Our prosthetics lab needs a test bed for control software: a robot leg driven by air muscles, so that the joints give the way living ones do. Make it a right leg of adult size, 0.9 to 1.2 m from hip to sole, hanging by the hip from its own stand with the foot off the floor. It never bears body weight, but it must swing with 1 kg fixed at the ankle. From the straight leg I want the hip to go 20° back and 70° forward, 15° in and 30° out; the knee 0 to 120°; the ankle 20° up, 40° down and 15° to either side; the toe 20° down and 40° up. Hip swing should reach 150°/s and the knee 350°/s.

It lives indoors in a clean lab. The stand may take 1.2 x 1.5 m of floor and 2.1 m of height, and the leg may kick out past it. Two people have to carry the whole rig, so keep it under 45 kg, and an 80 N push at the top mustn't tip it. Our cabinet supplies two regulated lines of filtered air, 3.5 bar at most, in 8 mm tube. It also gives 24 V fused at 3.15 A and a CAN bus, both through one 4-pin GX16 plug. I want every joint angle and every muscle pressure on that bus. When someone hits the stop, or the power goes, the leg must go slack and settle, not drop, and it must stay off until it's reset on purpose.

We'll build two a year in our own workshop and repair them there, so students should be able to see and reach everything. Cost matters in the ordinary way: a mid-priced lab rig. Don't spend on tooling, and don't save on what keeps people safe.

**Design reasoning**

**What the leg has to lift**

I estimate 3.2 kg for the thigh, 2.4 for the shank and 0.9 for the foot, muscles included. With 1 kg at the ankle, a level leg would ask 7.5 kg x 9.81 x 0.61 m = 45 N m of hip pitch, and 42 at the 70° limit. Rolled out 30° it asks about 21 N m. The level shank asks 4.3 x 9.81 x 0.365 = 15.4 N m of the knee. The centres of mass are estimates until a leg is weighed.

A 30 mm air muscle pulls 690 N at 3.5 bar when fully stretched, and nothing once it has shortened by 40%. I scale that pull by section and pressure. What counts is the torque where the muscle is shortest.

**Hip pitch: four muscles on the stand**

From sprocket to anchor bar a hip muscle's line is 591 mm long, more than the 516 mm thigh, so these muscles hang from the stand and add nothing to the moving leg. A 40 mm muscle pulls 690 x (40/30)² = 1,227 N. Two on sprockets of 33.2 mm radius give 81 N m at full stretch and 56 at 70° forward. A single muscle would give 28, too little. A crank of the same radius loses 30% of its arm at the ends of a 90° swing and would give about 42 N m, with nothing left to move the leg. So each side gets a 26-tooth sprocket and an 05B-1 chain with a muscle at each end. The chain is allowed 1.26 kN and sees 1.23.

Pitch comes before roll, so these chains stay in fixed planes. The roll axis lies 27 mm lower in an aluminium gimbal. Two stainless trunnions carry it in 6003 bearings. With all four muscles at full pull a trunnion sees 2,453 N x 30.6 mm / 785 mm³ = 96 MPa at its flange.

**Hip roll: muscles outside the thigh**

A 34 mm muscle on each side pulls a chain over a 50-tooth sprocket fixed to the gimbal. Its 63.7 mm radius carries a 43 mm thick muscle 4 mm clear of the thigh plate. The outer muscle gives 29 N m at its shortest, against 21. The inner one runs at 2 bar and gives 18 against an estimated 11.

**Knee: muscles inside the thigh**

With the outside taken, the thigh becomes an H: two 6 mm plates 64 mm apart and an 8 mm web. The extensor lies in front of the web and the flexor behind it. Each pulls a cord round a drum of 28 mm radius, so 120° takes 59 mm of stroke. A larger drum needs more stroke and a smaller one has less arm: 22 and 35 mm both give less at the end of travel. At 28 mm a 40 mm muscle gives 17 N m there; a 34 mm one would give 12. The 48 mm thick muscles overlap the web by about 0.6 mm, so it has a bevelled window.

**Ankle and toe**

An aluminium cross carries the pitch axis and, 31 mm below it, the roll axis. A calf muscle on a 37 mm arm points the foot. A front muscle lifts it through guide arms and a link. Two rear muscles work rockers and ball-ended rods at the foot's sides, and their difference rolls it. All run at 2 bar, 506 N each; the calf gives 506 x 0.037 = 19 N m at full stretch. The free foot needs far less.

A toe muscle with its fittings is about as long as the foot plates, so the toe muscles sit on the shank. Their cords run over five sheaves and rollers past the ankle to a drum of 12 mm radius. I allow 30% for losses, which leaves 4.3 N m at full stretch.

**Acetal bones, hardened pins**

The leg's plates, its webs and most of its blocks are acetal, about half the weight of aluminium and easy to rout. At two legs a year nothing justifies a mould, so these parts are routed or milled from sheet and block, or turned from rod. The side plates are flat, with M3 screws into the edges of the pieces between them.

The muscles' pins are 8 mm thick, and the roll muscles' pin overhangs the thigh plates. The outer muscle bends it by 886 N x 28.7 mm / 49.5 mm³ = 514 MPa, which soft stainless won't bear, so pins and shafts are hardened and ground 420. The knee cords run on average 3 mm off the middle, so the far side of the 12 mm knee shaft takes 2,453 x 38 / 70 = 1,332 N and sees 1,332 x 19 / 170 = 149 MPa. Highly stressed or threaded pieces such as gimbal, anchors, cross and knee hub are 6061 aluminium; the sprockets are 7075.

**A stand behind the leg**

At 70° forward the ankle is 0.88 m ahead of the hip, and with the knee bent it gets 0.63 m behind it. Posts outside that sweep don't fit the floor space once the foot is added. The frame therefore stands 440 mm behind the leg's plane, built from 40 mm slotted profile, with a mast between two beams and two arms to the far pelvis plate. The hip is 1,180 mm up. The fully pointed toe reaches 1,165 mm from it, so it clears the floor by about 15 mm.

**Air, wiring and the stop**

Each of the 14 muscles has a fill valve, a vent valve and a pressure sensor, on two seven-station manifolds, one for each air line. Six potentiometers on round belts read the joints. Two valve boards and a sensor board share the CAN bus, with surge clamps ahead of the drivers. All 28 coils take 28 x 1.8 = 50 W; the rig needs 55 W, or 2.3 A.

The stop button drops a safety relay that cuts the valves' supply. Fill valves shut, vent valves open, and the six hip muscles and two knee muscles empty through throttles. The relay closes again only after a reset.

Eight hoses and the sensor loom cross the hip in an untied loop of about 500 mm between the tie bar and the thigh bundle. The knee muscles' two hoses pass behind the far pelvis plate, with their slack in a bow. Hoses and leads lie open, held by cable ties.

**Building and servicing it**

Muscles are crimped and leak-tested first. The thigh closes over the knee muscles, the shank over its hub and ankle block, and the foot round the cross. Each belt goes on as its joint closes. The leg then hangs on the far pelvis plate, the hip muscles' chains close with connecting links, the near plate shuts the hip, and hoses and leads go on last. The hip muscles and the shank's outer muscles come off singly. The calf muscle shares a pin with the two rear ones, and a knee muscle needs the near thigh plate removed.

**Check against the brief**

- Size: met. Hip to sole is 1,047 mm at the heel.
- Floor and height: met. The stand covers 1,180 x 1,318 mm, and the hoses arch to about 1.9 m.
- Mass: met by estimate, 39.9 kg of 45, with the weight's mount, the knee's dampers and any guards still to add.
- Tipping: to be tested. With the thigh half raised the estimate is 39.9 x 9.81 x 0.56 m / 1.84 m = 119 N. The leg swung fully out with 1 kg can shift the balance by about 0.1 m, which leaves 40.9 x 9.81 x 0.46 m / 1.84 m = 100 N, and a moving leg adds its own push. Beams 100 mm shorter would leave only about 88 N, too thin a margin. Test it with the leg at full swing.
- Ranges: met in the layout. At 20° up the front link clears the ankle block by only 0.8 mm, and no buffer guards that end, nor the folded knee, the ankle's roll or the toe. The ankle and toe need stops there, which the model lacks.
- 1 kg payload: missed. The static torque isn't shown to be enough: with the knee fully folded and the shank level it has 17 N m against 15.4, a thin margin on estimated masses, and the muscles' scaled pull must be measured. A shortfall calls for a lighter shank or a stronger flexor. Besides, the weight can only be strapped on, and a strap can slip in a fast kick: the lower shank needs a bolted mount, its own weight counted in the 1 kg. A place clear of the muscles, toe cords, rockers and rods has still to be found.
- 150 and 350°/s: to be tested. Valves pass 200 l/min, and the knee muscle must shorten at 171 mm/s.
- Angles and pressures on the bus: not shown yet. All 20 sensors are in the model, but the boards' circuits aren't, and round belts can slip, so the angles need toothed belts or a zero check at each start. The pressure sensors sit at the manifolds, so their readings while air flows are to be tested.
- Supply: met, 2.3 A of 3.15.
- Stop and reset: the relay logic is met; the settling is missed at the knee, whose ends need dampers for a shank that falls after a stop, and is to be tested at the hip. Without throttles a raised shank would sink faster than the thigh, so both knee outlets have them like the hip's, set as tight as 350°/s allows. Test that too: if a loaded shank still drops, the stop needs a slower vent of its own. The model below has neither the weight's mount nor the dampers for both ends of the knee's travel; it can't be released until both are in.
- People's safety: not shown. The hip chains and the leg's sweep are unguarded; a risk assessment must settle their guards.
- Seeing and reaching everything: partly met. Most muscles, hoses and leads lie open, but the knee muscles sit between the thigh plates. Will the lab accept taking off the near plate to reach them?
- Own workshop: met for milling, turning and assembly. Hardening, grinding, anodising, laser cutting and the boards may have to go outside.
- Cost: not costed; parts and outside work have to be priced. There is no tooling.

Other weak spots:
- The hip chains run within 3% of their allowed load, on a scaled pull. If a measured muscle exceeds 1.26 kN, its pressure must come down.
- The knee buffers take an estimated 6.5 J, while the shank with payload brings about 10 J at full speed, so the controller must slow it first. The stop button takes that control away. Falling from the folded knee with the thigh 20° back, the shank then gains up to 15.4 x (cos 20° + cos 40°) = 26 J more, and the air that its throttle holds back in the extensor adds to that. Stopping 10 + 26 = 36 J in the buffers' 5 mm of travel would take 2 x 36 / 0.005 = 14,400 N, or 100 MPa in the knee shaft's two bores, more than acetal bears. So both ends of the knee's travel need hydraulic dampers with a longer stroke; their size and room have to be worked out.
- Bores in the acetal thigh plates may creep. The outer roll muscle alone loads the near plate with 886 x 98.7 / 70 = 1,249 N, or 26 MPa on 8 x 6 mm. The knee shaft reaches 1,332 / (12 x 6) = 18.5 MPa when both its muscles pull fully. These bores need wider metal bushes, not modelled yet.
- Moving the ankle costs each toe muscle up to 8 mm of stroke.
- At full inward roll the toe passes the posts by an estimated 34 mm.
- The hose bundle can rub on the near pelvis plate and the tie bar, and needs a wear sleeve there.
- The boards are drawn here only as outlines with holes; their layouts have to be drawn and checked before ordering.

design.py (build123d, millimetres) builds the pieces and their assembly, and ends with product, the parts list, where each made piece names the folder of its shop programs. Part 1 of 5:

FILE: design.py
"""Air-muscle robot leg on its test stand: six axes, fourteen muscles, acetal bones.

Every link is drawn in a frame of its own: x forward, z up the bone, the outer side of this right leg at -y.
"""
import math
from collections import defaultdict

from build123d import *


X, Y, Z = Vector(1, 0, 0), Vector(0, 1, 0), Vector(0, 0, 1)
NEAR, FAR = -1, 1
SIDES = (NEAR, FAR)
UP, DOWN = (Align.CENTER, Align.CENTER, Align.MIN), (Align.CENTER, Align.CENTER, Align.MAX)

# ---- Skeleton and pose
HIP_HEIGHT = 1180  # above the floor
HIP_X, HIP_Z = 25, 515  # hip pitch axis in the thigh, from the knee
ROLL_Z = 488  # hip roll axis in the thigh
SHANK_L = 430
ANKLE_ROLL_Z = -31  # ankle roll axis in the foot, from the pitch axis
TOE_AT = (111.5, -77)
HIP_ANGLE, KNEE_ANGLE, ANKLE_ANGLE, TOE_ANGLE = 52, 52, 20, 13  # forward, bent, down, up
HIP_RANGE, ROLL_RANGE, KNEE_RANGE = (-20, 70), (-15, 30), (0, 120)  # from the straight leg
ANKLE_RANGE, ANKLE_ROLL_RANGE, TOE_RANGE = (-20, 40), (-15, 15), (-20, 40)
OVERRUN = 2  # degrees from the end of a range to its stop

# ---- Threads, fits and standard parts
PITCH = {3: 0.5, 4: 0.7, 5: 0.8, 6: 1, 8: 1.25, 10: 1}  # M10 is the fine thread of the air ports
CLEARANCE = {3: 3.4, 4: 4.5, 5: 5.5, 6: 6.1, 8: 9}  # the M6 hole also locates its ball stud
LEAD_IN = 0.5
CORNER_R, PLATE_EDGE = 3.5, 0.6
PLATE_SCREW_L = 16  # ISO 10642 M3
BEARINGS = {"6003": (17, 35, 10, 22.8), "6001": (12, 28, 8, 17.1), "608": (8, 22, 7, 12.5)}  # bore, outside, width, inner ring
SEATS = {size: round(ring[1] - 0.03, 2) for size, ring in BEARINGS.items()}  # the outer rings are pressed into acetal
METAL_SEATS = {size: round(ring[1] - 0.01, 2) for size, ring in BEARINGS.items()}  # N7, in aluminium
BUSH_D = 10  # wrapped bushes 8 x 10
PIN_BORE, PIN_D, PRESS = 8, 7.96, 0.03
SLIP, PIN_HRC = 0.01, 48  # shafts slide into their bearings and are clamped there; pins and shafts are hardened
PIN_THREAD = 10
PLAY = 0.2  # along a pin, each side
CAP_D, CAP_H, CAP_RECESS = 17, 6, 2.5
SPACER_D = 15

# ---- Air muscles
NECK_D, HIP_NECK_D = 34, 40  # over the braid, beside the rings
RING_H, RING_T = 7, 2
THROAT, THROAT_L = 3, 3.5  # the ring's bore steps in, between the braid's bead and the plug's shoulder
PLUG_BOSS, LAND_L, CUFF_L, CUFF_DEEP = 2, 3, 4, 1  # the shoulder, and the bladder's groove behind it
PORT_PLUG_L, END_PLUG_L, PLUG_BORE = 30, 50, 22  # the long plug also fills dead volume
BRAID_T, BLADDER_T, WEAVE_PITCH, WEAVE_DEPTH, WEAVE_STRANDS = 1.2, 1.3, 6, 0.35, 40
STEM_D, SHORT_STEM, TOE_STEM, AIR_BORE = 14, 3, 10, 3
STEM_KEY, STEM_KEY_DEPTH = 4, 5  # a hexagon socket in the stem's outer end
STEM_THREAD, PLUG_THREAD = 10, 18  # M8, in aluminium and in the acetal plugs
STEM_SOCKET, PLUG_SOCKET = STEM_THREAD + 1, PLUG_THREAD + 1
STEM_RELIEF, SEAL_SEAT = (6.3, 2), (11.2, 1.15)  # under each face of the collar an O-ring 8 x 1.5 is squeezed by 23%
FREE_STEM, LONG_STEM, CLOCKING = 5, 18, 1  # a free end's fitting is turned into line within this gap, and locked there
SLEEVE_NUT_D, SLEEVE_NUT_FLATS = 13, (11, 4)
BLOCK, BLOCK_W = 16, 15.6  # section of anchors and eyes
ANCHOR_L, EYE_L, EYE_END, PORT_Z = 22, 16, 9, -10
CLEVIS, CLEVIS_L, CLEVIS_PIN, CLEVIS_SLOT, CLEVIS_ROOT = 14, 21.5, 18, 5, 13
TONGUE_PIN, TONGUE_END = 19, 4  # a chain's clevis: from its face to the pin, and round the pin
TENDON_PIN_D, PIN_GRIP = 3, 0.02
FITTING_H, ELBOW_AXIS, ELBOW_REACH, COLLAR_H, HOSE_D = 17, 7.5, 16, 3.5, 6
TYPE_D, TYPE_BAR, TYPE_N, FULL_CONTRACTION = 30, 3.5, 690, 0.4  # the catalogue muscle: its pull at full stretch, which fades to nothing
HIGH_BAR, LOW_BAR = TYPE_BAR, 2  # for the muscles that carry the leg, and for those that run nearly unloaded

# ---- Chains, belts and potentiometers
CHAIN_P, ROLLER_D, CHAIN_PIN_D, CHAIN_H, CHAIN_PLATE = 8, 5, 2.3, 7.1, 0.85  # ISO 606 05B-1: 1.26 kN allowed, 1.23 from a hip muscle
CHAIN_INNER, CHAIN_W, LINK_CLIP = 4.8, 8.6, 1.5
SPROCKET_T, PITCH_TEETH, ROLL_TEETH, TOOTH_H = 2.8, 26, 50, 2.4
PITCH_R, ROLL_R = (CHAIN_P / 2 / math.sin(math.pi / n) for n in (PITCH_TEETH, ROLL_TEETH))
PITCH_RUN, ROLL_RUN = 19, 11  # pitches from the sprocket to the connecting link
SPROCKET_DOWEL, DOWEL_SUNK = (5, 16), 0.1  # two to a sprocket carry its torque
BELT_D, GROOVE_D, RIM_W, HUB_L = 3, 3.5, 6, 7
POT_D, POT_DEPTH, POT_HOLE, POT_TAB, POT_SHAFT, POT_PANEL = 16.5, 8.5, 7.3, 7.8, 6, 3  # 16 mm potentiometer, M7 bush
POT_BELT_Z, POT_BELT_R, KNEE_POT_BELT_R, POT_FLAT = 18, 12.5, 16, 1.5  # from the panel's back
BRACKET_SCREWS, BRACKET_R, BRACKET_END = 25, 11, 4.5
LOW_BRACKET, TALL_BRACKET = 9, 17

# ---- Hip
GIMBAL_X, GIMBAL_Y = (10, 40), 79.6
GIMBAL_BELLY, GIMBAL_EAR, GIMBAL_SADDLE = (19, 469), (498, 532, 62), (40, 507)  # the ear: its bottom, its top, and where that begins
GIMBAL_BOSS_D, GIMBAL_PILOT_D = 37, 18
PITCH_BOLTS, PITCH_DOWELS = [(x, z) for x in (-10, 10) for z in (-12, 12)], [(0, -12.5), (0, 12.5)]
ROLL_BOLTS, ROLL_DOWELS = [(y, z) for y in (-12.5, 12.5) for z in (-6, 6)], [(0, -13.5), (0, 13.5)]
ROLL_X = -16  # plane of the roll chain
ROLL_FACE, ROLL_PILOT_END = ROLL_X + SPROCKET_T / 2, ROLL_X - 2
PITCH_Y = GIMBAL_Y + SPROCKET_T / 2  # planes of the pitch chains
TRUNNION_D, TRUNNION_FILLET, TRUNNION_FLANGE, TRUNNION_PILOT = 20, 1.2, (42, 14), (12, 6)
SHOE_SPAN, SHOE_R, SHOE_ARM, SHOE_GAP = 36, 43, 10, 1  # holds a slack pitch chain in its teeth
LEVER_Y, LEVER_ROOT, LEVER_L, LEVER_LEAN = (59, 73), 29, 158, 10  # on the gimbal's near ear; it leans in to pass the hip muscles' rings
LEVER_R = (112, 140)  # where it meets the pitch buffers; the stop block's lies behind the sweep of the rolled thigh
PITCH_BUFFER, ROLL_BUFFER, BUFFER_PLATE = (40, 30, 8, 23), (20, 10, 6, 18), 2  # diameter, height, stud and its length
STOP_BAR, STOP_BAR_BOLTS = (40, 25), 20  # section of the two bars that carry the pitch buffers
BAR_TIES_Y = (50, 20)  # where the hoses and the sensors' loom are tied down on the tie bar
ROLL_POT_R, ROLL_BELT_R, PITCH_BELT_R = 37, 18, 26
PELVIS_Y, PELVIS_T = 122, 12
PITCH_POT = (46, 37)
REAR_SPLAY = 360 / PITCH_TEETH  # the rear muscles lean back by one tooth
HIP_MUSCLE_L, HIP_MUSCLE_D = 400, 52
HIP_BAR = 20
HIP_BAR_REACH = (PITCH_RUN + 1) * CHAIN_P + TONGUE_PIN + FREE_STEM + SHORT_STEM + 2 * PLUG_BOSS + HIP_MUSCLE_L
ARM_Z = (110, 590)
PELVIS_FOOT = [(-28, -28, 10), (28, -28, 10)]
PELVIS_EAR = {NEAR: [(28, 56)], FAR: [(28, 8), (72, 8), (72, 56)]}
PELVIS_TOP = [(118, 56), (118, 108, 10), (28, 125, 20), (28, 420, 40), (55, 560, 20), (55, 618, 10), (-200, 618, 10), (-200, 555, 20), (-112, 135, 40)]
PELVIS_REAR = {NEAR: [(-182, 4, 20), (-174, -50, 10)], FAR: [(-112, 88, 10), (-28, 58, 20)]}
PELVIS_WINDOW = [(0, 150), (0, 420), (24, 555), (-168, 555), (-84, 150)]

# ---- Thigh
THIGH_Y, THIGH_T, THIGH_TOP = 32, 6, 450  # inner face, thickness and upper edge of the side plates
THIGH_OUTLINE = [(-43, 42, 20), (-20, -35, 29), (60, -21, 8), (60, 100, 10), (48, 120, 10), (26, 170, 60), (22, 225, 60), (30, 262, 60),
                 (62, 297, 20), (73, 312, 10), (72, 446), (38, THIGH_TOP), (ROLL_X + 3, THIGH_TOP, 2), (ROLL_X + 3, 427, 2), (ROLL_X - 3, 427, 2),
                 (ROLL_X - 3, 470, 2), (-52, 470, 4), (-56, 485, 6), (-66, 497, 6), (-80, 492, 6), (-86, 478, 6), (-78, 458, 6),
                 (-78, 342, 8), (-43, 296, 20)]
WEB_T = 8
THIGH_WEB_Z, THIGH_WEB_SCREWS = (100, 445), [116 + 46 * k for k in range(8)]
WEB_WINDOW, WINDOW_EDGE = (19, 150, 368), 3  # half its width, bottom and top: the knee's muscles swell into it
HORN_T, HORN_RELIEF = 16, (17, 365, 6)  # likewise: half its width, top and depth
HORN_TOP = [(THIGH_Y, THIGH_TOP), (20, 465), (20, 498), (10, 508)]
REAR_HORN_TOP = HORN_TOP[:2] + [(20, 512), (10, 520)]
EAR_HOLE = ((-66, 471), 8)
REAR_HORN_X, REAR_HORN_Z, REAR_HORN_SCREWS = -70, 340, (350, 385, 420)
FRONT_HORN_X, FRONT_HORN_Z, FRONT_HORN_SCREWS = 64, 318, (335, 385, 435)
ROLL_PULLEY_SPIGOT, ROLL_PULLEY_FLANGE, ROLL_PULLEY_SCREWS = 5, 44, [(-10.5, -15), (10.5, -15)]
BRIDGE_X, BRIDGE_Z, BRIDGE_WALL, BRIDGE_SCREWS = 53, (1, 46), (42, 60), (5, 37)
KNEE_SPRING, KNEE_SPRING_Y, KNEE_SPRING_GAP = (12.5, 25), 8, 0.5  # two polyurethane springs take 6.5 J in 5 of travel
KNEE_SPRING_SEAT_D = KNEE_SPRING[0] - 0.1
SIGHT_HOLE = (38, 25)
KNEE_ANCHOR_X, KNEE_ANCHOR_Z, REAR_PIN_EXTRA = 27, 409, 8
ROLL_ANCHOR_Z = 71
THIGH_MUSCLE_L = ROLL_Z - (ROLL_RUN + 1) * CHAIN_P - TONGUE_PIN - LONG_STEM - 2 * PLUG_BOSS - SHORT_STEM - ANCHOR_L - ROLL_ANCHOR_Z
THIGH_MUSCLE_D, KNEE_MUSCLE_D, KNEE_MUSCLE_L = 43, 48, 278
GUIDE_X, GUIDE_T, GUIDE_SCREWS = -32, 20, (447, 462)
GUIDE_OUTLINE = [(0, 440, 1), (38, 440, 7), (38, 462, 10), (20, 478, 10), (0, 478, 1)]  # out from the plate, z
KEEPER_D, KEEPER_AT, KEEPER_FLANGE, KEEPER_GAP = 6, (33.3, 448), (12, 2), 11
TIE_STATIONS = [((62, 296), 38), ((28, 227), 3), ((39, 132), -14)]  # middle of the hose bundle, its lean
TIE_W, TIE_T, TIE_SPAN = 2.5, 1, 20
KNEE_POT, KNEE_POT_TURN = (3, 53.5), 40
LEAD_HOLE, LEAD_SLOT, LOOM_D = (-14, 402), 12, 6  # the leads' sockets pass through the slot
LEAD_TIE_SPAN, LEAD_TIE_ROOM = 7, 5
THIGH_LEAD_Y, THIGH_LEAD_TIES = -25, (139, 378)

# ---- Knee
DRUM_R, DRUM_FLANGE_R, DRUM_W, DRUM_FLANGE_T, TENDON_D = 28, 36, 6, 2, 2
HUB_D, HUB_BOLTS_R, KNEE_BELT_R, TENDON_PIN_R = 46, 18, 35, 30.5
KNEE_POT_BELT_Z = 12  # that pulley is turned round, so that its belt runs beside the tendons' clevises
KNEE_BELT_Y = -THIGH_Y + LOW_BRACKET + KNEE_POT_BELT_Z
SLEEVE_D = 16

# ---- Shank
SHANK_Y, SHANK_T = 20, 8
HEAD_X, HEAD_Z, HEAD_WALL, HEAD_SCREWS = 58, (-50, -5), (44, 65), (-10, -41)
SHANK_OUTLINE = [(-25, -26, 6), (-56, -66, 20), (-58, -92, 14), (-26, -120, 30), (-24, -335, 30), (-22, -440, 10), (-4, -446, 20), (25, -442, 12),
                 (33, -426, 12), (33, -361, 6), (45, -345, 8), (45, -305, 8), (33, -296, 6), (33, -120, 6), (51, -115, 12), (65, -102, 12),
                 (65, HEAD_Z[1]), (42, HEAD_Z[1], 6), (16, 27, 20), (-27, 27, 26)]
SHANK_WEB_Z, SHANK_WEB_SCREWS = (-354, -60), [-347 + 43 * k for k in range(7)]
SHANK_LEAD_Y, SHANK_LEAD_TIES = -10, (-240, -153)
PLUG_SIZE, PLUG_L, SOCKET_LENGTH, PLUG_PITCH, PLUGS_Z, KNEE_PLUG_Z = (8, 5), 8, 12, 8.5, -326, 112  # in-line plugs of the sensors' leads
REAR_PIN, TOE_PIN, FRONT_PIN = (-46, -86), (25, -55), (53, -82)
SIDE_MUSCLE_Y = 55
CALF_MUSCLE_L = 205
REAR_MUSCLE_SWELL = [(16, 20), (34, 24), (60, 26.5), (110, 27), (160, 25.5), (195, 21.5), (212, 18.8)]
FRONT_MUSCLE_SWELL = [(18, 18.8), (40, 20), (80, 21), (160, 21), (200, 20), (220, 18.6)]
ELBOW_TILT = 35
CALF_ELBOW_TILT = 80  # leads its hose out past the thigh plate of the folded knee
TOE_MUSCLE_L, TOE_MUSCLE_SWELL = 149, [(18, 18.5), (38, 22), (65, 25), (83, 23), (106, 18), (125, 18.5)]
CORD_HOLE, CORD_BLOCK_SCREWS, WIRE_HOLE = (25, -325), 12, (3, -332)
CORD_BASE, CORD_BASE_T, CORD_POST_T, CORD_FORK = ((-8, 16), (-19, 21)), 4, 8, 3.1
CORD_D, CORD_GROOVE_D, SHEAVE_R, SHEAVE_W, SHEAVE_BORE = 1.2, 2, 9, 5.8, 5
CORD_WAY_D, SHEAVE_RIM = 5, 1.5  # a cord touches nothing but its sheaves
INNER_SHEAVE_R, INNER_SHEAVE_Y, ROLLER_R, ROLLER_Y, ANKLE_SHEAVE_R, ANKLE_SHEAVE_W = 6, 12.2, 7, 8, 8, 4.8
CORD_YIELD = 0.7  # of a toe muscle's pull, after the five sheaves
SHOULDER_L, LONG_SHOULDER_L, SHOULDER_THREAD = 6, 10, 8  # shoulder screws 5, M4
ANKLE_BLOCK_X, ANKLE_BLOCK_Z, ANKLE_BLOCK_SCREWS = (-19, 17), (-371, -357), (-13, 12)
ANKLE_POT, ANKLE_LUGS, ANKLE_BELT_Y, ANKLE_BELT_R = (-7, -386), -55, 16.5, 24  # the lugs point away from the cross
SHEAVE_POST_T, ANKLE_STOP = 11, (-24, -17)  # the stop meets this stretch of the cross's back

# ---- Ankle linkage
ROCKER_PIVOT, ROCKER_STUD, ROCKER_BALL = (13, -381), (-27, -376), (-21, -395)
ROCKER_OUTLINE = [(26, -373), (23, -391), (-12, -402), (-28, -403, 6), (-37, -380, 8), (-34, -366, 6)]
ROCKER_Y, ROCKER_T = 30, 12
BALL_D, BALL_RISE, SOCKET_D, SOCKET_L, SOCKET_THREAD, ROD_D = 10, 11, 14.8, 25, 11.5, 6  # DIN 71802 C10, M6
STUD_THREAD, STUD_WASHER = 12.5, 1.6
ARM_PIVOT, ARM_PIN, ARM_Y, ARM_T, ARM_R, ARM_HOLE = (25, -369), (63, -368), 12.4, 6, 7.5, (16, 2.5)
LINK_Y, FORK_Y, FORK_ROOT, HEEL_FORK_ROOT, LINK_END = 12, 8.2, 11, 16, 8
LINK_RELIEF_Z, LINK_RELIEF_R, LINK_RELIEF = -33, 25, 2.5
CROSS_Y, CROSS_X = 8, (-45, 55)
CROSS_BACK = [(-10, 12, 10), (-45, 7, 7)]
CROSS_OUTLINE = [(-45, -41), (55, -41), (55, -2), (40, 8), (10, 12, 10), *CROSS_BACK]
CROSS_LUG, HEEL_PIN, IDLER, PULLEY_PIN = (48, 24), (-37, -1), (6, -36), (-19, 0)
CHEEK_OUTLINE, CHEEK_T, CHEEK_SCREWS = [(31, -16), (55, -16), (56, 33, 8), (40, 33, 8)], 5, [(39, -2), (48, -10)]
AXLE_SEAT, AXLE_COLLAR = 15, (12, 2)
THIN_SLEEVE_D, ANKLE_CAP_GAP = 10.5, 2  # the caps turn with the shaft, clear of the plates
ANKLE_SHEAVE_BORE, ROLLER_BORE = THIN_SLEEVE_D + 0.1, PIN_BORE + 0.1

# ---- Foot and toe
FOOT_Y, FOOT_T = 26, 6
FOOT_OUTLINE = [(-83, -94, 1), (-80, -62, 30), (-68, -29, 8), (-42, -26, 20), (-25, -28, 6), (-17, -45, 6), (11, -39, 20), (54, 1, 5), (80, -12, 20),
                (113, -39, 20), (127, -52, 15), (129, -93, 15), (99, -93, 10), (93, -83), (-8, -84), (-12, -94, 1)]
FOOT_HOLES = [((-32, -48), 16), ((83, -40), 8)]
FOOT_BALL = (24, -57)
HEEL_X, HEEL_Z, HEEL_SCREWS = (-61, -47), (-78, -14), [(-55, -38), (-53, -60)]
HEEL_POT_Z, HEEL_BELT_R, HEEL_LEAD_TIE = -61, 15, (-19, -70)
PAD_X, PAD_Z, PAD_SCREWS, SOLE_R = (-83, -13), (-102, -94, -80), [(-72, -86), (-25, -87)], 3
INSTEP_X, INSTEP_HALF, INSTEP_SCREWS = (57, 70), [(FOOT_Y, -78), (FOOT_Y, -3), (12, 16)], [(63, -8), (65, -30)]
INSTEP_CLIP_Z, CORD_Y, INSTEP_CORD_Z, INSTEP_CORD_D = 5, 11.5, {NEAR: -69.5, FAR: -56}, 13
TOE_BRACKET, TOE_BRACKET_TURN, TOE_POT_OFFSET = (101.5, -39.5), 139, 21
TOE_OUTLINE, TOE_Z = [(-14, -36), (63, -36), (80, -10, 30), (88, 20, 20), (82, 36), (-14, 36)], (-31, -19)
TOE_BLOCK_X, TOE_BLOCK_TOP, RIB_Y, RIB_T = (20, 60), -6, 17.5, 8
RIB_OUTLINE, RIB_SCREWS = [(-6, -19, 1), (70, -19, 1), (73, -12, 2), (30, 9, 20), (-14, 15, 13), (-14, -8, 6)], [(30, -10), (54, -12)]
TOE_DRUM_R, TOE_DRUM_D, TOE_KEY = 12, 27, (-8.5, 0)
TOE_BELT_Y = -FOOT_Y + LOW_BRACKET + POT_BELT_Z

# ---- Stand and valve panel; from the hip pitch axis
PROFILE, GROOVE, LIP, GROOVE_DEEP, PROFILE_CORE = 40, 8.2, 4.5, 12.2, 6.8  # 40 x 40 profile, slot 8
STAND_Y, POST_X, MAST_X, TOP_BEAM_Z = 440, (-530, 610), -85, 640  # the right post
RAIL_Y = (-450, STAND_Y + 420)
RAIL_Z, STAND_FOOT, STAND_FOOT_INSET = 20, (38, 32, 5.6), 40  # rubber feet: diameters, and the screw's seat
ARM_L = STAND_Y - PROFILE / 2 - PELVIS_Y - PELVIS_T
POST_Z = RAIL_Z + PROFILE
POST_L, MAST_L, BEAM_Z = HIP_HEIGHT + TOP_BEAM_Z + PROFILE / 2 - POST_Z, TOP_BEAM_Z - PROFILE, (0, TOP_BEAM_Z)
BOLT_SEAT = 12.5  # counterbore down to the profile's core
CORNER, CORNER_T = 40, 5
PANEL, PANEL_Z, PANEL_T, PANEL_R, PANEL_BOLTS = (360, 300), 290, 3, 8, 110
UNIT_X, MANIFOLD_Y, VALVE_BOARD_Y = 95, -70, 35
MANIFOLD, STATIONS, STATION_PITCH, MANIFOLD_BOLTS = (150, 44, 32), 7, 18, 126
GALLERY_Y, GALLERY_Z, PASSAGE_Z, VALVE_SEAT = 11, 8, 20, 16
VALVE_D, VALVE_H, GAUGE_D, GAUGE_H = 15, 30, 12, 22
VALVE_BOARD, VALVE_BOARD_SCREWS = (140, 80), (130, 70)
VALVE_SOCKETS_Y, GAUGE_SOCKETS_Y, BUS_SOCKETS = -34, -23, [(-48, 33), (-28, 33), (48, 33)]
SENSOR_BOARD, SENSOR_BOARD_AT, SENSOR_BOARD_SCREWS, BOARD_T = (88, 48), (100, -10), 80, 1.6  # on the panel's back
SENSOR_SOCKETS, SENSOR_BUS = [(x, y) for y in (7, 18) for x in (-31, -19, -7)], (19, 18)
STOP_AT, RESET_AT, INLET_AT = (130, 115), (70, 115), (-120, 100)  # they face the stand's back, out of the leg's reach
RELAY, RELAY_AT, RELAY_SCREWS, RELAY_LUG = (100, 22.5, 115), (-90, 136), 116, 3
GROMMET_AT, LOOM_TIE_AT, LOOM_TIE_SPAN = (36, 100), (170, -25), 9


# ================================================================ places and features
def at(point, normal, x=None):
    """A place whose z is `normal`."""
    return Location(Plane(origin=point, z_dir=normal, x_dir=x))


def xyz(point, y=0):
    """A point of a link's side view, at the depth y."""
    return Vector(point[0], y, point[1])


def polar(radius, angle, centre=(0, 0)):
    return centre[0] + radius * math.cos(math.radians(angle)), centre[1] + radius * math.sin(math.radians(angle))


def square(radius, centre=(0, 0)):
    """Four points of a bolt circle."""
    return [polar(radius, 45 + 90 * k, centre) for k in range(4)]


def outward(points, y, sides=SIDES):
    """Places on the faces at -y and +y, looking away from the middle of the leg."""
    return [at(xyz(p, s * y), s * Y, X) for s in sides for p in points]


def inward(points, y, sides=SIDES):
    """Places on the faces at -y and +y, looking toward the middle of the leg."""
    return [at(xyz(p, s * y), -s * Y, X) for s in sides for p in points]


def turned(point, angle):
    """A point of a side view, turned nose down about y."""
    v = xyz(point).rotate(Axis.Y, angle)
    return v.X, v.Z


def mirrored(half):
    """An outline from its half at +y."""
    return half + [(-p[0], *p[1:]) for p in reversed(half)]


def outline(plane, points, radius=CORNER_R):
    """A polygon with round corners; a third number is that corner's own radius."""
    with BuildSketch(plane) as sketch:
        with BuildLine():
            FilletPolyline([p[:2] for p in points], radius=[p[2] if len(p) > 2 else radius for p in points], close=True)
        make_face()
    return sketch.sketch


def side(y):
    """The side view's plane at the depth y."""
    return Plane.XZ.offset(-y)


def slab(xs, ys, zs, mode=Mode.ADD):
    with Locations((sum(xs) / 2, sum(ys) / 2, sum(zs) / 2)):
        Box(abs(xs[1] - xs[0]), abs(ys[1] - ys[0]), abs(zs[1] - zs[0]), mode=mode)


def disc(d, z0, z1, mode=Mode.ADD):
    with Locations((0, 0, z0)):
        Cylinder(d / 2, z1 - z0, align=UP, mode=mode)


def hexagon(flats, z0, z1, mode=Mode.ADD):
    with BuildSketch(Plane.XY.offset(z0)) as sketch:
        RegularPolygon(flats / 2, 6, major_radius=False)
    extrude(sketch.sketch, amount=z1 - z0, mode=mode)


def drill(places, d, depth, mouth=0):
    """Holes down from the places; `mouth` is the diameter of a 90 degree countersink."""
    with Locations(*places):
        Cylinder(d / 2, depth, align=DOWN, mode=Mode.SUBTRACT)
        if mouth:
            Cone(d / 2, mouth / 2, (mouth - d) / 2, align=DOWN, mode=Mode.SUBTRACT)


def seat(places, d, depth):
    """Reamed or bored holes with their lead-in."""
    drill(places, d, depth, d + 2 * LEAD_IN)


def sink(places, depth):
    """Holes for ISO 10642 M3 screws."""
    drill(places, CLEARANCE[3], depth, 6.8)


def tap(places, size, depth):
    """Blind threads; the core hole goes two pitches deeper."""
    drill(places, size, depth)
    drill(places, round(size - PITCH[size] + 0.01, 1), depth + 2 * PITCH[size])


def stem_sockets(places, depth=STEM_SOCKET, sealed=False):
    """M8 for a muscle's stem; where air passes, with the seat of its O-ring."""
    tap(places, 8, depth)
    if sealed:
        drill(places, *SEAL_SEAT)


def edge_threads(points, y, plate):
    """M3 threads in both edges of a piece that lies between two side plates."""
    tap(outward(points, y), 3, PLATE_SCREW_L - plate + 1.5)


def belt_groove(radius, z, cord=BELT_D, groove=GROOVE_D):
    """A round-bottomed groove in which a cord's middle lies at `radius`."""
    with BuildSketch(Plane.XZ) as sketch:
        with Locations((radius - cord / 2 + 5, z)):
            SlotOverall(10, groove)
    revolve(sketch.sketch, Axis.Z, mode=Mode.SUBTRACT)


def pot_holes(place):
    """Bush and locating tab of a 16 mm potentiometer; the place is the panel's back."""
    drill([place * Pos(0, 0, POT_PANEL)], POT_HOLE, POT_PANEL)
    drill([place * Pos(POT_TAB, 0, POT_PANEL)], 3.1, POT_PANEL)


def tie_holes(place, depth, span=LEAD_TIE_SPAN):
    """A cable tie's two holes, apart along the place's x."""
    drill([place * Pos(s * span / 2, 0, 0) for s in SIDES], CLEARANCE[3], depth)


def ends(part):
    """The outer edges of a turned piece's two ends."""
    faces = part.faces().filter_by(Plane.XY).sort_by(Axis.Z)
    return [faces[0].outer_wire().edge(), faces[-1].outer_wire().edge()]


# ================================================================ what follows from the sizes
HIP = Pos(0, 0, HIP_HEIGHT)
THIGH = HIP * Rot(0, -HIP_ANGLE, 0) * Pos(-HIP_X, 0, -HIP_Z)
SHANK = THIGH * Rot(0, KNEE_ANGLE, 0)
FOOT = SHANK * Pos(0, 0, -SHANK_L) * Rot(0, ANKLE_ANGLE, 0)
TOE = FOOT * Pos(xyz(TOE_AT)) * Rot(0, -TOE_ANGLE, 0)
ANKLE = (0, -SHANK_L)
THIGH_OUT, SHANK_OUT, FOOT_OUT, PELVIS_OUT = THIGH_Y + THIGH_T, SHANK_Y + SHANK_T, FOOT_Y + FOOT_T, PELVIS_Y + PELVIS_T


def in_shank(point):
    """A point of the foot, in the shank's side view."""
    x, z = turned(point, ANKLE_ANGLE)
    return x, z - SHANK_L


def lever_inset(reach):
    """How far the gimbal's lever has leant in, `reach` from the pitch axis."""
    return round((reach - LEVER_ROOT) * math.tan(math.radians(LEVER_LEAN)))


MUSCLE_ENDS = ANCHOR_L + SHORT_STEM + 2 * PLUG_BOSS  # all but the sleeve and the free end's stem and fitting
REAR_MUSCLE_L = math.dist(REAR_PIN, ROCKER_STUD) - MUSCLE_ENDS - LONG_STEM - EYE_L
FRONT_MUSCLE_L = math.dist(FRONT_PIN, ARM_PIN) - MUSCLE_ENDS - FREE_STEM - EYE_L
HEEL_LINK_L = math.dist(REAR_PIN, in_shank(HEEL_PIN)) - MUSCLE_ENDS - CALF_MUSCLE_L - FREE_STEM
FRONT_LINK_L = math.dist(ARM_PIN, in_shank(CROSS_LUG))
ARM_REACH = math.dist(ARM_PIVOT, ARM_PIN)
ROD_TOP, ROD_FOOT = ({s: xyz(p, s * (y + BALL_RISE)) for s in SIDES}
                     for p, y in ((ROCKER_BALL, ROCKER_Y + ROCKER_T), (in_shank(FOOT_BALL), FOOT_OUT + STUD_WASHER)))
ROD_L = (ROD_TOP[NEAR] - ROD_FOOT[NEAR]).length - 2 * (SOCKET_L - SOCKET_THREAD + 2)
# The hip muscles' lines: z leaves the sprocket at its tangent; the extensors' runs begin one pitch further on.
HIP_LINES = {"flexor": Pos(PITCH_R, 0, 0), "extensor": Rot(0, -REAR_SPLAY, 0) * Pos(-PITCH_R, 0, CHAIN_P)}
HIP_BAR_SCREWS = [(p.X, p.Z) for line in HIP_LINES.values() for dz in (5, HIP_BAR - 5)
                  for p in [(line * Pos(0, 0, HIP_BAR_REACH + dz)).position]]
# The buffers' seats; z points to the lever or thigh plate that lands on them.
PITCH_STOPS = [Rot(0, -limit - k * OVERRUN, 0) * at((-k * (HIP_X - GIMBAL_X[0] + PITCH_BUFFER[1]), lever_inset(reach) - sum(LEVER_Y) / 2, reach), k * X, Z)
               for k, limit, reach in zip(SIDES, HIP_RANGE, LEVER_R)]
ROLL_STOPS = {s: Pos(0, 0, ROLL_Z) * Rot(s * OVERRUN - limit, 0, 0) * at((HIP_X, s * (THIGH_Y + THIGH_T / 2), THIGH_TOP - ROLL_Z + ROLL_BUFFER[1]), -Z, X)
              for s, limit in zip(SIDES, ROLL_RANGE[::-1])}
STOP_BAR_HOLES = [[(p.X, p.Z) for s in SIDES for p in [(stop * Pos(s * STOP_BAR_BOLTS / 2, 0, -STOP_BAR[1] / 2)).position]] for stop in PITCH_STOPS]
KNEE_SPRING_SEATS = [at((sum(BRIDGE_WALL) / 2, s * KNEE_SPRING_Y, HEAD_Z[1] + KNEE_SPRING_GAP + KNEE_SPRING[1]), -Z) for s in SIDES]
KNEE_ANCHORS = [(s * KNEE_ANCHOR_X, KNEE_ANCHOR_Z) for s in (1, -1)]  # extensor, flexor
KNEE_HOSE_HOLES = [(s * (KNEE_ANCHOR_X + BLOCK / 2 + ELBOW_AXIS), KNEE_ANCHOR_Z + PORT_Z) for s in (1, -1)]
THIGH_SCREWS = ([(0, z) for z in THIGH_WEB_SCREWS] + [(REAR_HORN_X, z) for z in REAR_HORN_SCREWS]
                + [(FRONT_HORN_X, z) for z in FRONT_HORN_SCREWS] + [(BRIDGE_X, z) for z in BRIDGE_SCREWS])
ANKLE_BLOCK_HOLES = [(x, sum(ANKLE_BLOCK_Z) / 2) for x in ANKLE_BLOCK_SCREWS]
SHANK_SCREWS = [(0, z) for z in SHANK_WEB_SCREWS] + [(HEAD_X, z) for z in HEAD_SCREWS] + ANKLE_BLOCK_HOLES + square(HUB_BOLTS_R)
FOOT_SCREWS = HEEL_SCREWS + PAD_SCREWS + INSTEP_SCREWS
KNEE_BRACKET_SCREWS = [polar(s * BRACKET_SCREWS / 2, KNEE_POT_TURN, KNEE_POT) for s in SIDES]
TOE_BRACKET_SCREWS = [polar(s * BRACKET_SCREWS / 2, TOE_BRACKET_TURN, TOE_BRACKET) for s in SIDES]
TOE_POT = polar(TOE_POT_OFFSET, TOE_BRACKET_TURN + 90, TOE_BRACKET)
PITCH_POT_PLACE = at(xyz(PITCH_POT, PELVIS_Y + POT_PANEL), -Y, X)
ANKLE_POT_PLACE = at(xyz(ANKLE_POT, ANKLE_BELT_Y - POT_BELT_Z), Y, xyz(polar(1, ANKLE_LUGS - 90)))
HEEL_POT_PLACE = at((HEEL_X[0] + POT_PANEL, 0, HEEL_POT_Z), -X, -Y)
ROLL_BELT_X = ROLL_X - SPROCKET_T / 2 - TALL_BRACKET - POT_BELT_Z
HEEL_BELT_X = HEEL_X[0] + POT_PANEL - POT_BELT_Z
ROLL_SPAN = (REAR_HORN_X + HORN_T / 2 - ROLL_PULLEY_SPIGOT, FRONT_HORN_X - HORN_T / 2)  # between the roll bearings
STATION_X = [STATION_PITCH * (k - (STATIONS - 1) / 2) for k in range(STATIONS)]
SHEAVE_OUT = SIDE_MUSCLE_Y - SHEAVE_R - SHANK_OUT  # the cord sheave's axis from the shank plate
# Inside the shank a toe cord leans back, from its hole in the plate to the back of its roller on the rocker pin.
CORD_LEAN = math.degrees(math.atan2(CORD_HOLE[0] - ROCKER_PIVOT[0], CORD_HOLE[1] - ROCKER_PIVOT[1]) + math.asin(ROLLER_R / math.dist(CORD_HOLE, ROCKER_PIVOT)))
CORD_LINE = Pos(xyz(CORD_HOLE)) * Rot(0, CORD_LEAN, 0)
CORD_WAY_Y = (INNER_SHEAVE_Y - INNER_SHEAVE_R + ROLLER_Y) / 2
INNER_SHEAVES = {s: CORD_LINE * at((-SHOULDER_L / 2, s * INNER_SHEAVE_Y, -INNER_SHEAVE_R), X) for s in SIDES}
ANKLE_SHEAVE_Y = (CROSS_Y + ANKLE_BELT_Y - RIM_W / 2) / 2
SHOE_Z = TRUNNION_FLANGE[1] - SHOE_ARM / 2


# ================================================================ pins, caps and spacers
def pin(length, d=PIN_D):
    """A ground pin with an M4 thread in each end; its middle is the origin."""
    with BuildPart() as part:
        Cylinder(d / 2, length)
        chamfer(ends(part.part), LEAD_IN)
        if length < 2 * PIN_THREAD + 8:
            Hole(2)
        else:
            tap([at((0, 0, s * length / 2), s * Z) for s in SIDES], 4, PIN_THREAD)
    return part.part


def spacer(length, d=SPACER_D, bore=PIN_BORE + 0.2):
    with BuildPart() as part:
        Cylinder(d / 2, length, align=UP)
        chamfer(ends(part.part), 0.3)
        Hole(bore / 2)
    return part.part


SIDE_PIN_Y = SIDE_MUSCLE_Y + BLOCK / 2
ROLL_PIN_Y = ROLL_R + BLOCK / 2
ARM_SCREW_Y = ARM_Y + ARM_T - 2
PIN_LENGTHS = {
    "Roll anchor pin": 2 * ROLL_PIN_Y, "Extensor pin": 2 * THIGH_OUT - PLAY, "Flexor pin": 2 * (THIGH_OUT + REAR_PIN_EXTRA) - PLAY,
    "Shank anchor pin": 2 * SIDE_PIN_Y, "Front anchor pin": 2 * (SHANK_OUT + PLAY), "Rocker pin": 2 * (ROCKER_Y + ROCKER_T + PLAY),
    "Arm pin": 2 * ARM_SCREW_Y - PLAY, "Lug pin": 2 * (CROSS_Y + CHEEK_T) - PLAY, "Heel pin": 2 * LINK_Y - PLAY, "Toe pin": 2 * FOOT_OUT - PLAY}
SHAFTS = {  # length and diameter: the end screws clamp what is on them
    "Roll shaft": (ROLL_SPAN[1] - ROLL_SPAN[0] + 2 * BEARINGS["6001"][2] - PLAY, 12 - SLIP), "Knee shaft": (2 * THIGH_OUT - PLAY, 12 - SLIP),
    "Ankle shaft": (2 * (SHANK_OUT + ANKLE_CAP_GAP) - PLAY, 8 - SLIP)}
SPACER_LENGTHS = {
    "Roll anchor spacer": ROLL_R - BLOCK / 2 - THIGH_OUT, "Knee anchor spacer": THIGH_Y - BLOCK / 2, "Flexor pin spacer": REAR_PIN_EXTRA,
    "Side anchor spacer": SIDE_MUSCLE_Y - BLOCK / 2 - SHANK_OUT, "Inner anchor spacer": SHANK_Y - BLOCK / 2,
    "Rocker washer": ROCKER_Y - PLAY - SHANK_OUT, "Stud spacer": SIDE_MUSCLE_Y - BLOCK / 2 - ROCKER_Y - ROCKER_T}
SLEEVES = {  # length, diameter and bore: they bear on the inner rings only
    "Rear roll sleeve": (ROLL_PILOT_END - ROLL_SPAN[0], SLEEVE_D, 12.2), "Front roll sleeve": (ROLL_SPAN[1] - GIMBAL_X[1], SLEEVE_D, 12.2),
    "Knee side sleeve": (THIGH_Y - SHANK_Y, SLEEVE_D, 12.2), "Knee middle sleeve": (2 * (SHANK_Y - BEARINGS["6001"][2]), SLEEVE_D, 12.2),
    "Ankle outer sleeve": (SHANK_T + ANKLE_CAP_GAP - BEARINGS["608"][2], THIN_SLEEVE_D + 1.5, 8.1)}


def make_pin(name):
    return pin(PIN_LENGTHS[name])


def make_shaft(name):
    return pin(*SHAFTS[name])


def make_spacer(name):
    return spacer(SPACER_LENGTHS[name])


def make_sleeve(name):
    return spacer(*SLEEVES[name])


def make_arm_pivot():
    with BuildPart() as part:  # captive between the shank plates
        Cylinder(PIN_D / 2, 2 * (SHANK_Y - PLAY))
        chamfer(ends(part.part), LEAD_IN)
    return part.part


def make_cap():
    with BuildPart() as part:
        Cylinder(CAP_D / 2, CAP_H, align=UP)
        chamfer(ends(part.part)[1], 0.8)
        with Locations((0, 0, CAP_H)):
            CounterBoreHole(CLEARANCE[4] / 2, 4, CAP_RECESS)
    return part.part


HIP_CAP, HORN_CAP = (26, 21, 2.5, 8), (24, SLEEVE_D, 8.5, 15.5)  # diameter; the nose, which bears on an inner ring, and its length; height


def shaft_cap(d, nose_d, nose, height):
    with BuildPart() as part:
        disc(nose_d, 0, nose)
        disc(d, nose, height)
        chamfer(ends(part.part)[1], 1)
        with Locations((0, 0, height)):
            CounterBoreHole(CLEARANCE[4] / 2, 4, CAP_RECESS)
    return part.part


def make_hip_cap():
    return shaft_cap(*HIP_CAP)


def make_horn_cap():
    return shaft_cap(*HORN_CAP)


# ================================================================ muscles
def swell(length, d, neck=NECK_D):
    """Radii along a muscle that is as thick as d in its middle."""
    rise = (d - neck) / 2
    half = [(RING_H + 70 * t, neck / 2 + rise * math.sin(t * math.pi / 2)) for t in (0.15, 0.3, 0.5, 0.75, 1)]
    return half + [(length - z, r) for z, r in reversed(half)]


LAND_Z = RING_H + BRAID_T  # from a ring's outer end to the plug's shoulder
CUFF_Z = LAND_Z + LAND_L


def make_sleeve_and_bladder(length, radii, neck=NECK_D):
    """Braid over bladder; z runs down from the outer end of the ported ring.

    At each end the braid passes over the plug's shoulder and through the ring's throat, is folded round a wire ring and tucked back.
    That bead can't pass the throat, nor the throat the shoulder. The bladder carries no pull: it is bound into a groove of its own."""
    out = neck / 2
    stem, lining, cuff_end = out - THROAT - 2 * BRAID_T, out - BRAID_T - BLADDER_T - CUFF_DEEP, CUFF_Z + CUFF_L
    radii = [(RING_H, out), (RING_H + 2, out), *radii, (length - RING_H - 2, out), (length - RING_H, out)]
    rows = round((length - 2 * RING_H - 4) / WEAVE_PITCH)

    def radius(z):
        (z0, r0), (z1, r1) = next(pair for pair in zip(radii, radii[1:]) if z <= pair[1][0] + 1e-6)
        return r0 + (r1 - r0) * (z - z0) / (z1 - z0)

    def strands(z, row, depth):
        return Wire.make_polygon([(*polar(radius(z) - depth * ((k + row) % 2), 360 * k / WEAVE_STRANDS), -z) for k in range(WEAVE_STRANDS)])

    def other_end(points):
        return [(length - z, r) for z, r in reversed(points)]

    def wall(end, depth):
        """From end to end; between them it follows the braid, `depth` inside it."""
        free = end[-1][0] + 0.5
        return end + [(z, r - depth) for z, r in radii if free < z < length - free] + other_end(end)

    def spun(points):
        with BuildSketch(Plane.XZ) as sketch:
            Polygon(*[(r, -z) for z, r in points], align=None)
        return revolve(sketch.sketch, Axis.Z, mode=Mode.PRIVATE)

    levels = [RING_H + 2 + (length - 2 * RING_H - 4) * k / rows for k in range(rows + 1)]
    weave = [strands(z, k, WEAVE_DEPTH if 0 < k < rows else 0) for k, z in enumerate(levels)]
    with BuildPart() as braid:
        add(Solid.make_loft([strands(radii[0][0], 0, 0), *weave, strands(radii[-1][0], 0, 0)], ruled=True))
        add(spun(wall([(RING_H, 0), (RING_H, stem), (LAND_Z, stem), (LAND_Z, out - BRAID_T)], BRAID_T)), mode=Mode.SUBTRACT)
    throat, bound = RING_H - THROAT_L, cuff_end - BLADDER_T
    bead = [(0, stem), (0, out), (throat, out), (throat, out - THROAT), (RING_H, out - THROAT), (RING_H, stem)]
    binding = [(CUFF_Z, lining + BLADDER_T), (CUFF_Z, out - BRAID_T), (bound, out - BRAID_T), (bound, lining + BLADDER_T)]
    outside = wall([binding[0], binding[3], binding[2]], BRAID_T)
    inside = wall([(CUFF_Z, lining), (cuff_end, lining), (cuff_end, lining + CUFF_DEEP)], BRAID_T + BLADDER_T)
    with BuildPart() as bladder:
        add(spun(outside + inside[::-1]))
    with BuildPart() as cuffs:
        for section in (bead, binding):
            add([spun(section), spun(other_end(section))])
    return Compound([braid.part.solid(), bladder.part.solid(), *cuffs.part.solids()])


MUSCLES = {  # length over the rings, radii along it
    "Hip muscle": (HIP_MUSCLE_L, swell(HIP_MUSCLE_L, HIP_MUSCLE_D, HIP_NECK_D), HIP_NECK_D),
    "Thigh muscle": (THIGH_MUSCLE_L, swell(THIGH_MUSCLE_L, THIGH_MUSCLE_D)),
    "Knee muscle": (KNEE_MUSCLE_L, swell(KNEE_MUSCLE_L, KNEE_MUSCLE_D, HIP_NECK_D), HIP_NECK_D),
    "Rear muscle": (REAR_MUSCLE_L, REAR_MUSCLE_SWELL), "Front muscle": (FRONT_MUSCLE_L, FRONT_MUSCLE_SWELL),
    "Calf muscle": (CALF_MUSCLE_L, swell(CALF_MUSCLE_L, THIGH_MUSCLE_D)), "Toe muscle": (TOE_MUSCLE_L, TOE_MUSCLE_SWELL)}


def neck_of(kind):
    return HIP_NECK_D if kind in ("Hip muscle", "Knee muscle") else NECK_D


def make_muscle(name):
    return make_sleeve_and_bladder(*MUSCLES[name])


def make_crimp_ring(neck=NECK_D):
    with BuildPart() as part:
        Cylinder(neck / 2 + RING_T, RING_H, align=DOWN)
        fillet(ends(part.part), 1.2)
        CounterBoreHole(neck / 2 - THROAT, neck / 2, RING_H - THROAT_L)
        fillet([edge for edge in part.edges().filter_by(GeomType.CIRCLE) if edge.radius < neck / 2 - THROAT + 0.1], 0.8)
    return part.part


PLUG_FLOOR = PLUG_SOCKET + 6

def plug(neck, length, ported):
    """z = 0 is the outer face. Boss, neck for the ring, shoulder, the bladder's groove and its seat."""
    seat_d, cuff = neck - 2 * (BRAID_T + BLADDER_T), -PLUG_BOSS - CUFF_Z
    with BuildPart() as part:
        disc(neck - 2 * THROAT - 1, -PLUG_BOSS, 0)
        disc(neck - 2 * THROAT - 4 * BRAID_T, cuff, 0)
        disc(neck - 2 * BRAID_T, cuff, cuff + LAND_L)
        disc(seat_d - 2 * CUFF_DEEP, cuff - CUFF_L, cuff)
        disc(seat_d, -length, cuff - CUFF_L)
        chamfer(ends(part.part), 1)
        stem_sockets([Location()], PLUG_SOCKET, ported)
        if ported:
            drill([Location()], 6.8, length)
        else:
            drill([at((0, 0, -length), -Z)], PLUG_BORE, length - PLUG_FLOOR)
    return part.part


def make_port_plug():
    return plug(NECK_D, PORT_PLUG_L, True)


def make_end_plug():
    return plug(NECK_D, END_PLUG_L, False)


def make_hip_port_plug():
    return plug(HIP_NECK_D, PORT_PLUG_L, True)


def make_hip_end_plug():
    return plug(HIP_NECK_D, END_PLUG_L, False)


def nipple(collar):
    """M8 at both ends; its collar lies on the plug at z = 0."""
    (relief_d, relief), top = STEM_RELIEF, collar + STEM_THREAD
    with BuildPart() as part:
        disc(8, -PLUG_THREAD, -relief)
        disc(relief_d, -relief, collar + relief)
        disc(STEM_D, 0, collar)
        disc(8, collar + relief, top)
        chamfer(ends(part.part), 0.8)
        Hole(AIR_BORE / 2)
        drill([Pos(0, 0, top)], STEM_KEY + 0.1, STEM_KEY_DEPTH + 1)
        hexagon(STEM_KEY, top - STEM_KEY_DEPTH, top, Mode.SUBTRACT)
    return part.part


def make_short_stem():
    return nipple(SHORT_STEM)


def make_toe_stem():
    return nipple(TOE_STEM)


def make_stem_sleeve():
    """The lock nut of a long stem; z = 0 faces the plug."""
    flats, flat_l = SLEEVE_NUT_FLATS
    with BuildPart() as part:
        Cylinder(SLEEVE_NUT_D / 2, LONG_STEM - CLOCKING, align=UP)
        Hole(4)
        for s in SIDES:
            slab((-flats, flats), (s * flats / 2, s * flats), (0, flat_l), Mode.SUBTRACT)
    return part.part


def eye_block(length, width, end):
    """A bar from `length` below its pin to `end` above it, its corners taken off."""
    with BuildSketch(side(width / 2)) as sketch:
        with Locations((0, (end - length) / 2)):
            Rectangle(BLOCK, length + end)
        chamfer(sketch.vertices().group_by(Axis.Y)[-1], 4)
    extrude(sketch.sketch, amount=width)


def make_anchor():
    with BuildPart() as part:
        eye_block(ANCHOR_L, BLOCK_W, EYE_END)
        seat(outward([(0, 0)], BLOCK_W / 2, [NEAR]), BUSH_D, BLOCK_W)
        stem_sockets([at((0, 0, -ANCHOR_L), -Z)], sealed=True)
        tap([at((BLOCK / 2, 0, PORT_Z), X)], 5, BLOCK / 2)  # M5 air port
    return part.part


def make_eye():
    with BuildPart() as part:
        eye_block(EYE_L, BLOCK_W, EYE_END)
        seat(outward([(0, 0)], BLOCK_W / 2, [NEAR]), PIN_BORE, BLOCK_W)
        stem_sockets([at((0, 0, -EYE_L), -Z)])
        drill([at((0, 0, -EYE_L), -Z)], 6.8, EYE_L)
    return part.part


def make_heel_link():
    with BuildPart() as part:
        eye_block(HEEL_LINK_L, 2 * LINK_Y, LINK_END)
        slab((-BLOCK, BLOCK), (-FORK_Y, FORK_Y), (-HEEL_FORK_ROOT, LINK_END), Mode.SUBTRACT)
        seat(outward([(0, 0)], LINK_Y, [NEAR]), PIN_BORE, 2 * LINK_Y)
        stem_sockets([at((0, 0, -HEEL_LINK_L), -Z)])
    return part.part


def clevis_block(pin_z, end):
    """Its pin is the origin, the stem's face at z = -pin_z."""
    with BuildPart(mode=Mode.PRIVATE) as block:
        slab((-CLEVIS / 2, CLEVIS / 2), (-CLEVIS / 2, CLEVIS / 2), (-pin_z, end))
        chamfer(block.edges().filter_by(Axis.Y).group_by(Axis.Z)[-1], 3)
        stem_sockets([at((0, 0, -pin_z), -Z)])
    return block.part


def make_chain_clevis():
    """It ends in a tongue as thick as an inner link, which the chain's connecting link takes."""
    with BuildPart() as part:
        add(clevis_block(TONGUE_PIN, TONGUE_END))
        for s in SIDES:
            slab((-CLEVIS, CLEVIS), (s * CHAIN_INNER / 2, s * CLEVIS), (-TONGUE_END, TONGUE_END), Mode.SUBTRACT)
        drill(outward([(0, 0)], CHAIN_INNER / 2, [NEAR]), CHAIN_PIN_D + 0.1, CHAIN_INNER)
    return part.part


def make_tendon_clevis():
    with BuildPart() as part:
        add(clevis_block(CLEVIS_PIN, CLEVIS_L - CLEVIS_PIN))
        slab((-CLEVIS, CLEVIS), (-CLEVIS_SLOT / 2, CLEVIS_SLOT / 2), (CLEVIS_ROOT - CLEVIS_PIN, CLEVIS_L), Mode.SUBTRACT)
        drill([at((0, 0, -CLEVIS_PIN), -Z)], 6.8, CLEVIS_ROOT + 1)
        drill(outward([(0, 0)], CLEVIS / 2, [NEAR]), TENDON_PIN_D - PIN_GRIP, CLEVIS)
    return part.part


# ================================================================ hip
def sprocket_blank(teeth, radius):
    """05B teeth; a roller seat lies on +x."""
    with BuildSketch() as gap:
        with Locations((radius, 0)):
            Circle(ROLLER_D / 2 + 0.1)
        Polygon((radius - 1, -2.4), (radius + 4, -4.5), (radius + 4, 4.5), (radius - 1, 2.4), align=None)
    with BuildSketch() as wheel:
        Circle(radius + TOOTH_H)
        with PolarLocations(0, teeth):
            add(gap.sketch, mode=Mode.SUBTRACT)
    extrude(wheel.sketch, amount=SPROCKET_T)


DOWEL_SEAT = SPROCKET_DOWEL[0] - PIN_GRIP, SPROCKET_DOWEL[1] + DOWEL_SUNK - SPROCKET_T
DOWEL_HOLE = SPROCKET_DOWEL[0] + 0.02
DOWEL_MOUTHS = [at((ROLL_FACE, y, ROLL_Z + z), -X) for y, z in ROLL_DOWELS] + outward([(HIP_X + x, HIP_Z + z) for x, z in PITCH_DOWELS], GIMBAL_Y)


def make_pitch_sprocket():
    with BuildPart() as part:
        sprocket_blank(PITCH_TEETH, PITCH_R)
        Hole(TRUNNION_PILOT[0] / 2)
        for points, d in ((PITCH_BOLTS, CLEARANCE[5]), (PITCH_DOWELS, DOWEL_HOLE)):
            with Locations(*[turned(p, -HIP_ANGLE) for p in points]):
                Hole(d / 2)
    return part.part


def make_roll_sprocket():
    with BuildPart() as part:
        sprocket_blank(ROLL_TEETH, ROLL_R)
        Hole(GIMBAL_PILOT_D / 2)
        for points, d in ((ROLL_BOLTS, CLEARANCE[4]), (ROLL_DOWELS, DOWEL_HOLE)):
            with Locations(*points):
                Hole(d / 2)
        with Locations(*[polar(39, angle) for angle in (30, 150, 210, 270, 330)]):  # lightening
            Hole(12)
        sink([Pos(s * BRACKET_SCREWS / 2, ROLL_POT_R, SPROCKET_T) for s in SIDES], SPROCKET_T)
    return part.part


def make_gimbal():
    (bottom, top, ear), (saddle_y, saddle_z), (inner, outer) = GIMBAL_EAR, GIMBAL_SADDLE, LEVER_Y
    pads = {s: [(p.Y, p.Z) for k in SIDES for p in [(stop * Pos(0, -k * (ROLL_BUFFER[0] / 2 + 2), 0)).position]] for s, stop in ROLL_STOPS.items()}
    lever = [(-inner, top - 3), *[(lever_inset(LEVER_L) - y, HIP_Z + LEVER_L, 3) for y in LEVER_Y], (-outer, HIP_Z + LEVER_ROOT)]
    points = [(-GIMBAL_Y, bottom, 1), *pads[NEAR], (-GIMBAL_BELLY[0], GIMBAL_BELLY[1]), *[(*p, 3) for p in pads[FAR]], (GIMBAL_Y, bottom, 1),
              (GIMBAL_Y, top, 1), (ear, top), (saddle_y, saddle_z), (-saddle_y, saddle_z), *lever, (-GIMBAL_Y, top, 1)]
    with BuildPart() as part:
        extrude(outline(Plane.YZ.offset(GIMBAL_X[0]), points, 10), amount=GIMBAL_X[1] - GIMBAL_X[0], dir=X)
        with Locations(at((GIMBAL_X[0], 0, ROLL_Z), -X)):
            Cylinder(GIMBAL_BOSS_D / 2, GIMBAL_X[0] - ROLL_FACE, align=UP)
            Cylinder(GIMBAL_PILOT_D / 2 - 0.01, GIMBAL_X[0] - ROLL_PILOT_END, align=UP)
        seat([at((ROLL_PILOT_END, 0, ROLL_Z), -X)], 12, GIMBAL_X[1] - ROLL_PILOT_END)
        tap([at((ROLL_FACE, y, ROLL_Z + z), -X) for y, z in ROLL_BOLTS], 4, 11)
        seat(outward([(HIP_X, HIP_Z)], GIMBAL_Y), TRUNNION_PILOT[0], 4)
        tap(outward([(HIP_X + x, HIP_Z + z) for x, z in PITCH_BOLTS], GIMBAL_Y), 5, 14.5)
        drill(DOWEL_MOUTHS, *DOWEL_SEAT)
        tap(ROLL_STOPS.values(), ROLL_BUFFER[2], ROLL_BUFFER[3] + 1.5)
    return part.part


TRUNNION_SHOULDER = PELVIS_Y - GIMBAL_Y - SPROCKET_T
TRUNNION_END = TRUNNION_SHOULDER + BEARINGS["6003"][2] - PLAY


def make_trunnion():
    """With flexor and extensor at full pull its shank is bent by 75 N m, 96 MPa."""
    flange_d, flange = TRUNNION_FLANGE
    with BuildPart() as part:
        disc(flange_d, 0, flange)
        disc(TRUNNION_D - 0.02, flange, TRUNNION_SHOULDER)
        fillet(part.faces().filter_by(Plane.XY).sort_by(Axis.Z)[1].inner_wires()[0].edges(), TRUNNION_FILLET)
        disc(TRUNNION_PILOT[0] - 0.02, -TRUNNION_PILOT[1], 0)
        disc(BEARINGS["6003"][0] - SLIP, TRUNNION_SHOULDER, TRUNNION_END)  # seat of a 6003 bearing
        chamfer(ends(part.part), LEAD_IN)
        tap([Pos(0, 0, TRUNNION_END)], 4, PIN_THREAD)
        drill([Pos(*p, flange) for p in PITCH_BOLTS], CLEARANCE[5], flange)
        tap([at((0, -flange_d / 2, SHOE_Z), -Y)], 4, 10.5)
    return part.part


def make_chain_shoe():
    """In the trunnion's frame: it sits on the flange's rim and reaches under the chain."""
    lip, arm = PITCH_R + CHAIN_H / 2 + SHOE_GAP, TRUNNION_FLANGE[1] - SHOE_ARM
    with BuildPart() as part:
        with BuildSketch(Plane.XY.offset(-(SPROCKET_T + CHAIN_W) / 2)):
            Polygon((0, 0), *[(s * SHOE_R * math.tan(math.radians(SHOE_SPAN / 2)), -SHOE_R) for s in SIDES], align=None)
            Circle(TRUNNION_FLANGE[0] / 2, mode=Mode.SUBTRACT)
        extrude(amount=(SPROCKET_T + CHAIN_W) / 2 + TRUNNION_FLANGE[1])
        disc(2 * lip, -CHAIN_W, arm, Mode.SUBTRACT)
        drill([at((0, -SHOE_R, SHOE_Z), -Y)], CLEARANCE[4], SHOE_R)
    return part.part


def pelvis_plate(s):
    _, bearing_d, bearing_w, _ = BEARINGS["6003"]
    with BuildPart() as part:
        extrude(outline(side(s * PELVIS_Y), PELVIS_FOOT + PELVIS_EAR[s] + PELVIS_TOP + PELVIS_REAR[s], 6), amount=PELVIS_T, dir=s * Y)
        extrude(outline(side(s * PELVIS_Y), PELVIS_WINDOW, 9), amount=PELVIS_T, dir=s * Y, mode=Mode.SUBTRACT)
        seat(inward([(0, 0)], PELVIS_Y, [s]), METAL_SEATS["6003"], bearing_w)
        drill(outward([(0, 0)], PELVIS_OUT, [s]), bearing_d - 10, PELVIS_T)
        drill(outward(HIP_BAR_SCREWS, PELVIS_OUT, [s]), CLEARANCE[5], PELVIS_T)
        bolts = STOP_BAR_HOLES[0] + (STOP_BAR_HOLES[1] if s == NEAR else [(MAST_X, z) for z in ARM_Z])
        drill(outward(bolts, PELVIS_OUT, [s]), CLEARANCE[8], PELVIS_T)
        if s == FAR:  # the plate on the stand's arms carries the pitch potentiometer
            drill(outward([PITCH_POT], PELVIS_OUT, [s]), 40, PELVIS_T - POT_PANEL)
            pot_holes(PITCH_POT_PLACE)
    return part.part


def make_near_pelvis_plate():
    return pelvis_plate(NEAR)


def make_far_pelvis_plate():
    return pelvis_plate(FAR)


def make_hip_bar():
    """Anchors a pair of hip muscles and passes their air."""
    with BuildPart() as part:
        Box(HIP_BAR, 2 * PELVIS_Y, HIP_BAR, align=UP)
        stem_sockets([at((0, s * PITCH_Y, 0), -Z) for s in SIDES], sealed=True)
        tap([Pos(0, s * PITCH_Y, HIP_BAR) for s in SIDES], 5, 6)
        drill([Pos(0, s * PITCH_Y, HIP_BAR) for s in SIDES], 4.2, HIP_BAR)
        tap(outward([(0, 5), (0, HIP_BAR - 5)], PELVIS_Y), 5, 15)
    return part.part


def stop_bar(stop, length, tied):
    """z = 0 is the buffer's seat, x runs from the near pelvis plate."""
    wide, thick = STOP_BAR
    with BuildPart() as part:
        slab((0, length), (-wide / 2, wide / 2), (-thick, 0))
        drill([Pos(PELVIS_Y + stop.position.Y, 0, 0)], PITCH_BUFFER[2], thick)
        tap([at((x, s * STOP_BAR_BOLTS / 2, -thick / 2), X if x else -X) for s in SIDES for x in (0, length)[:1 + tied]], 8, 20)
    return part.part


def make_tie_bar():
    return stop_bar(PITCH_STOPS[0], 2 * PELVIS_Y, True)
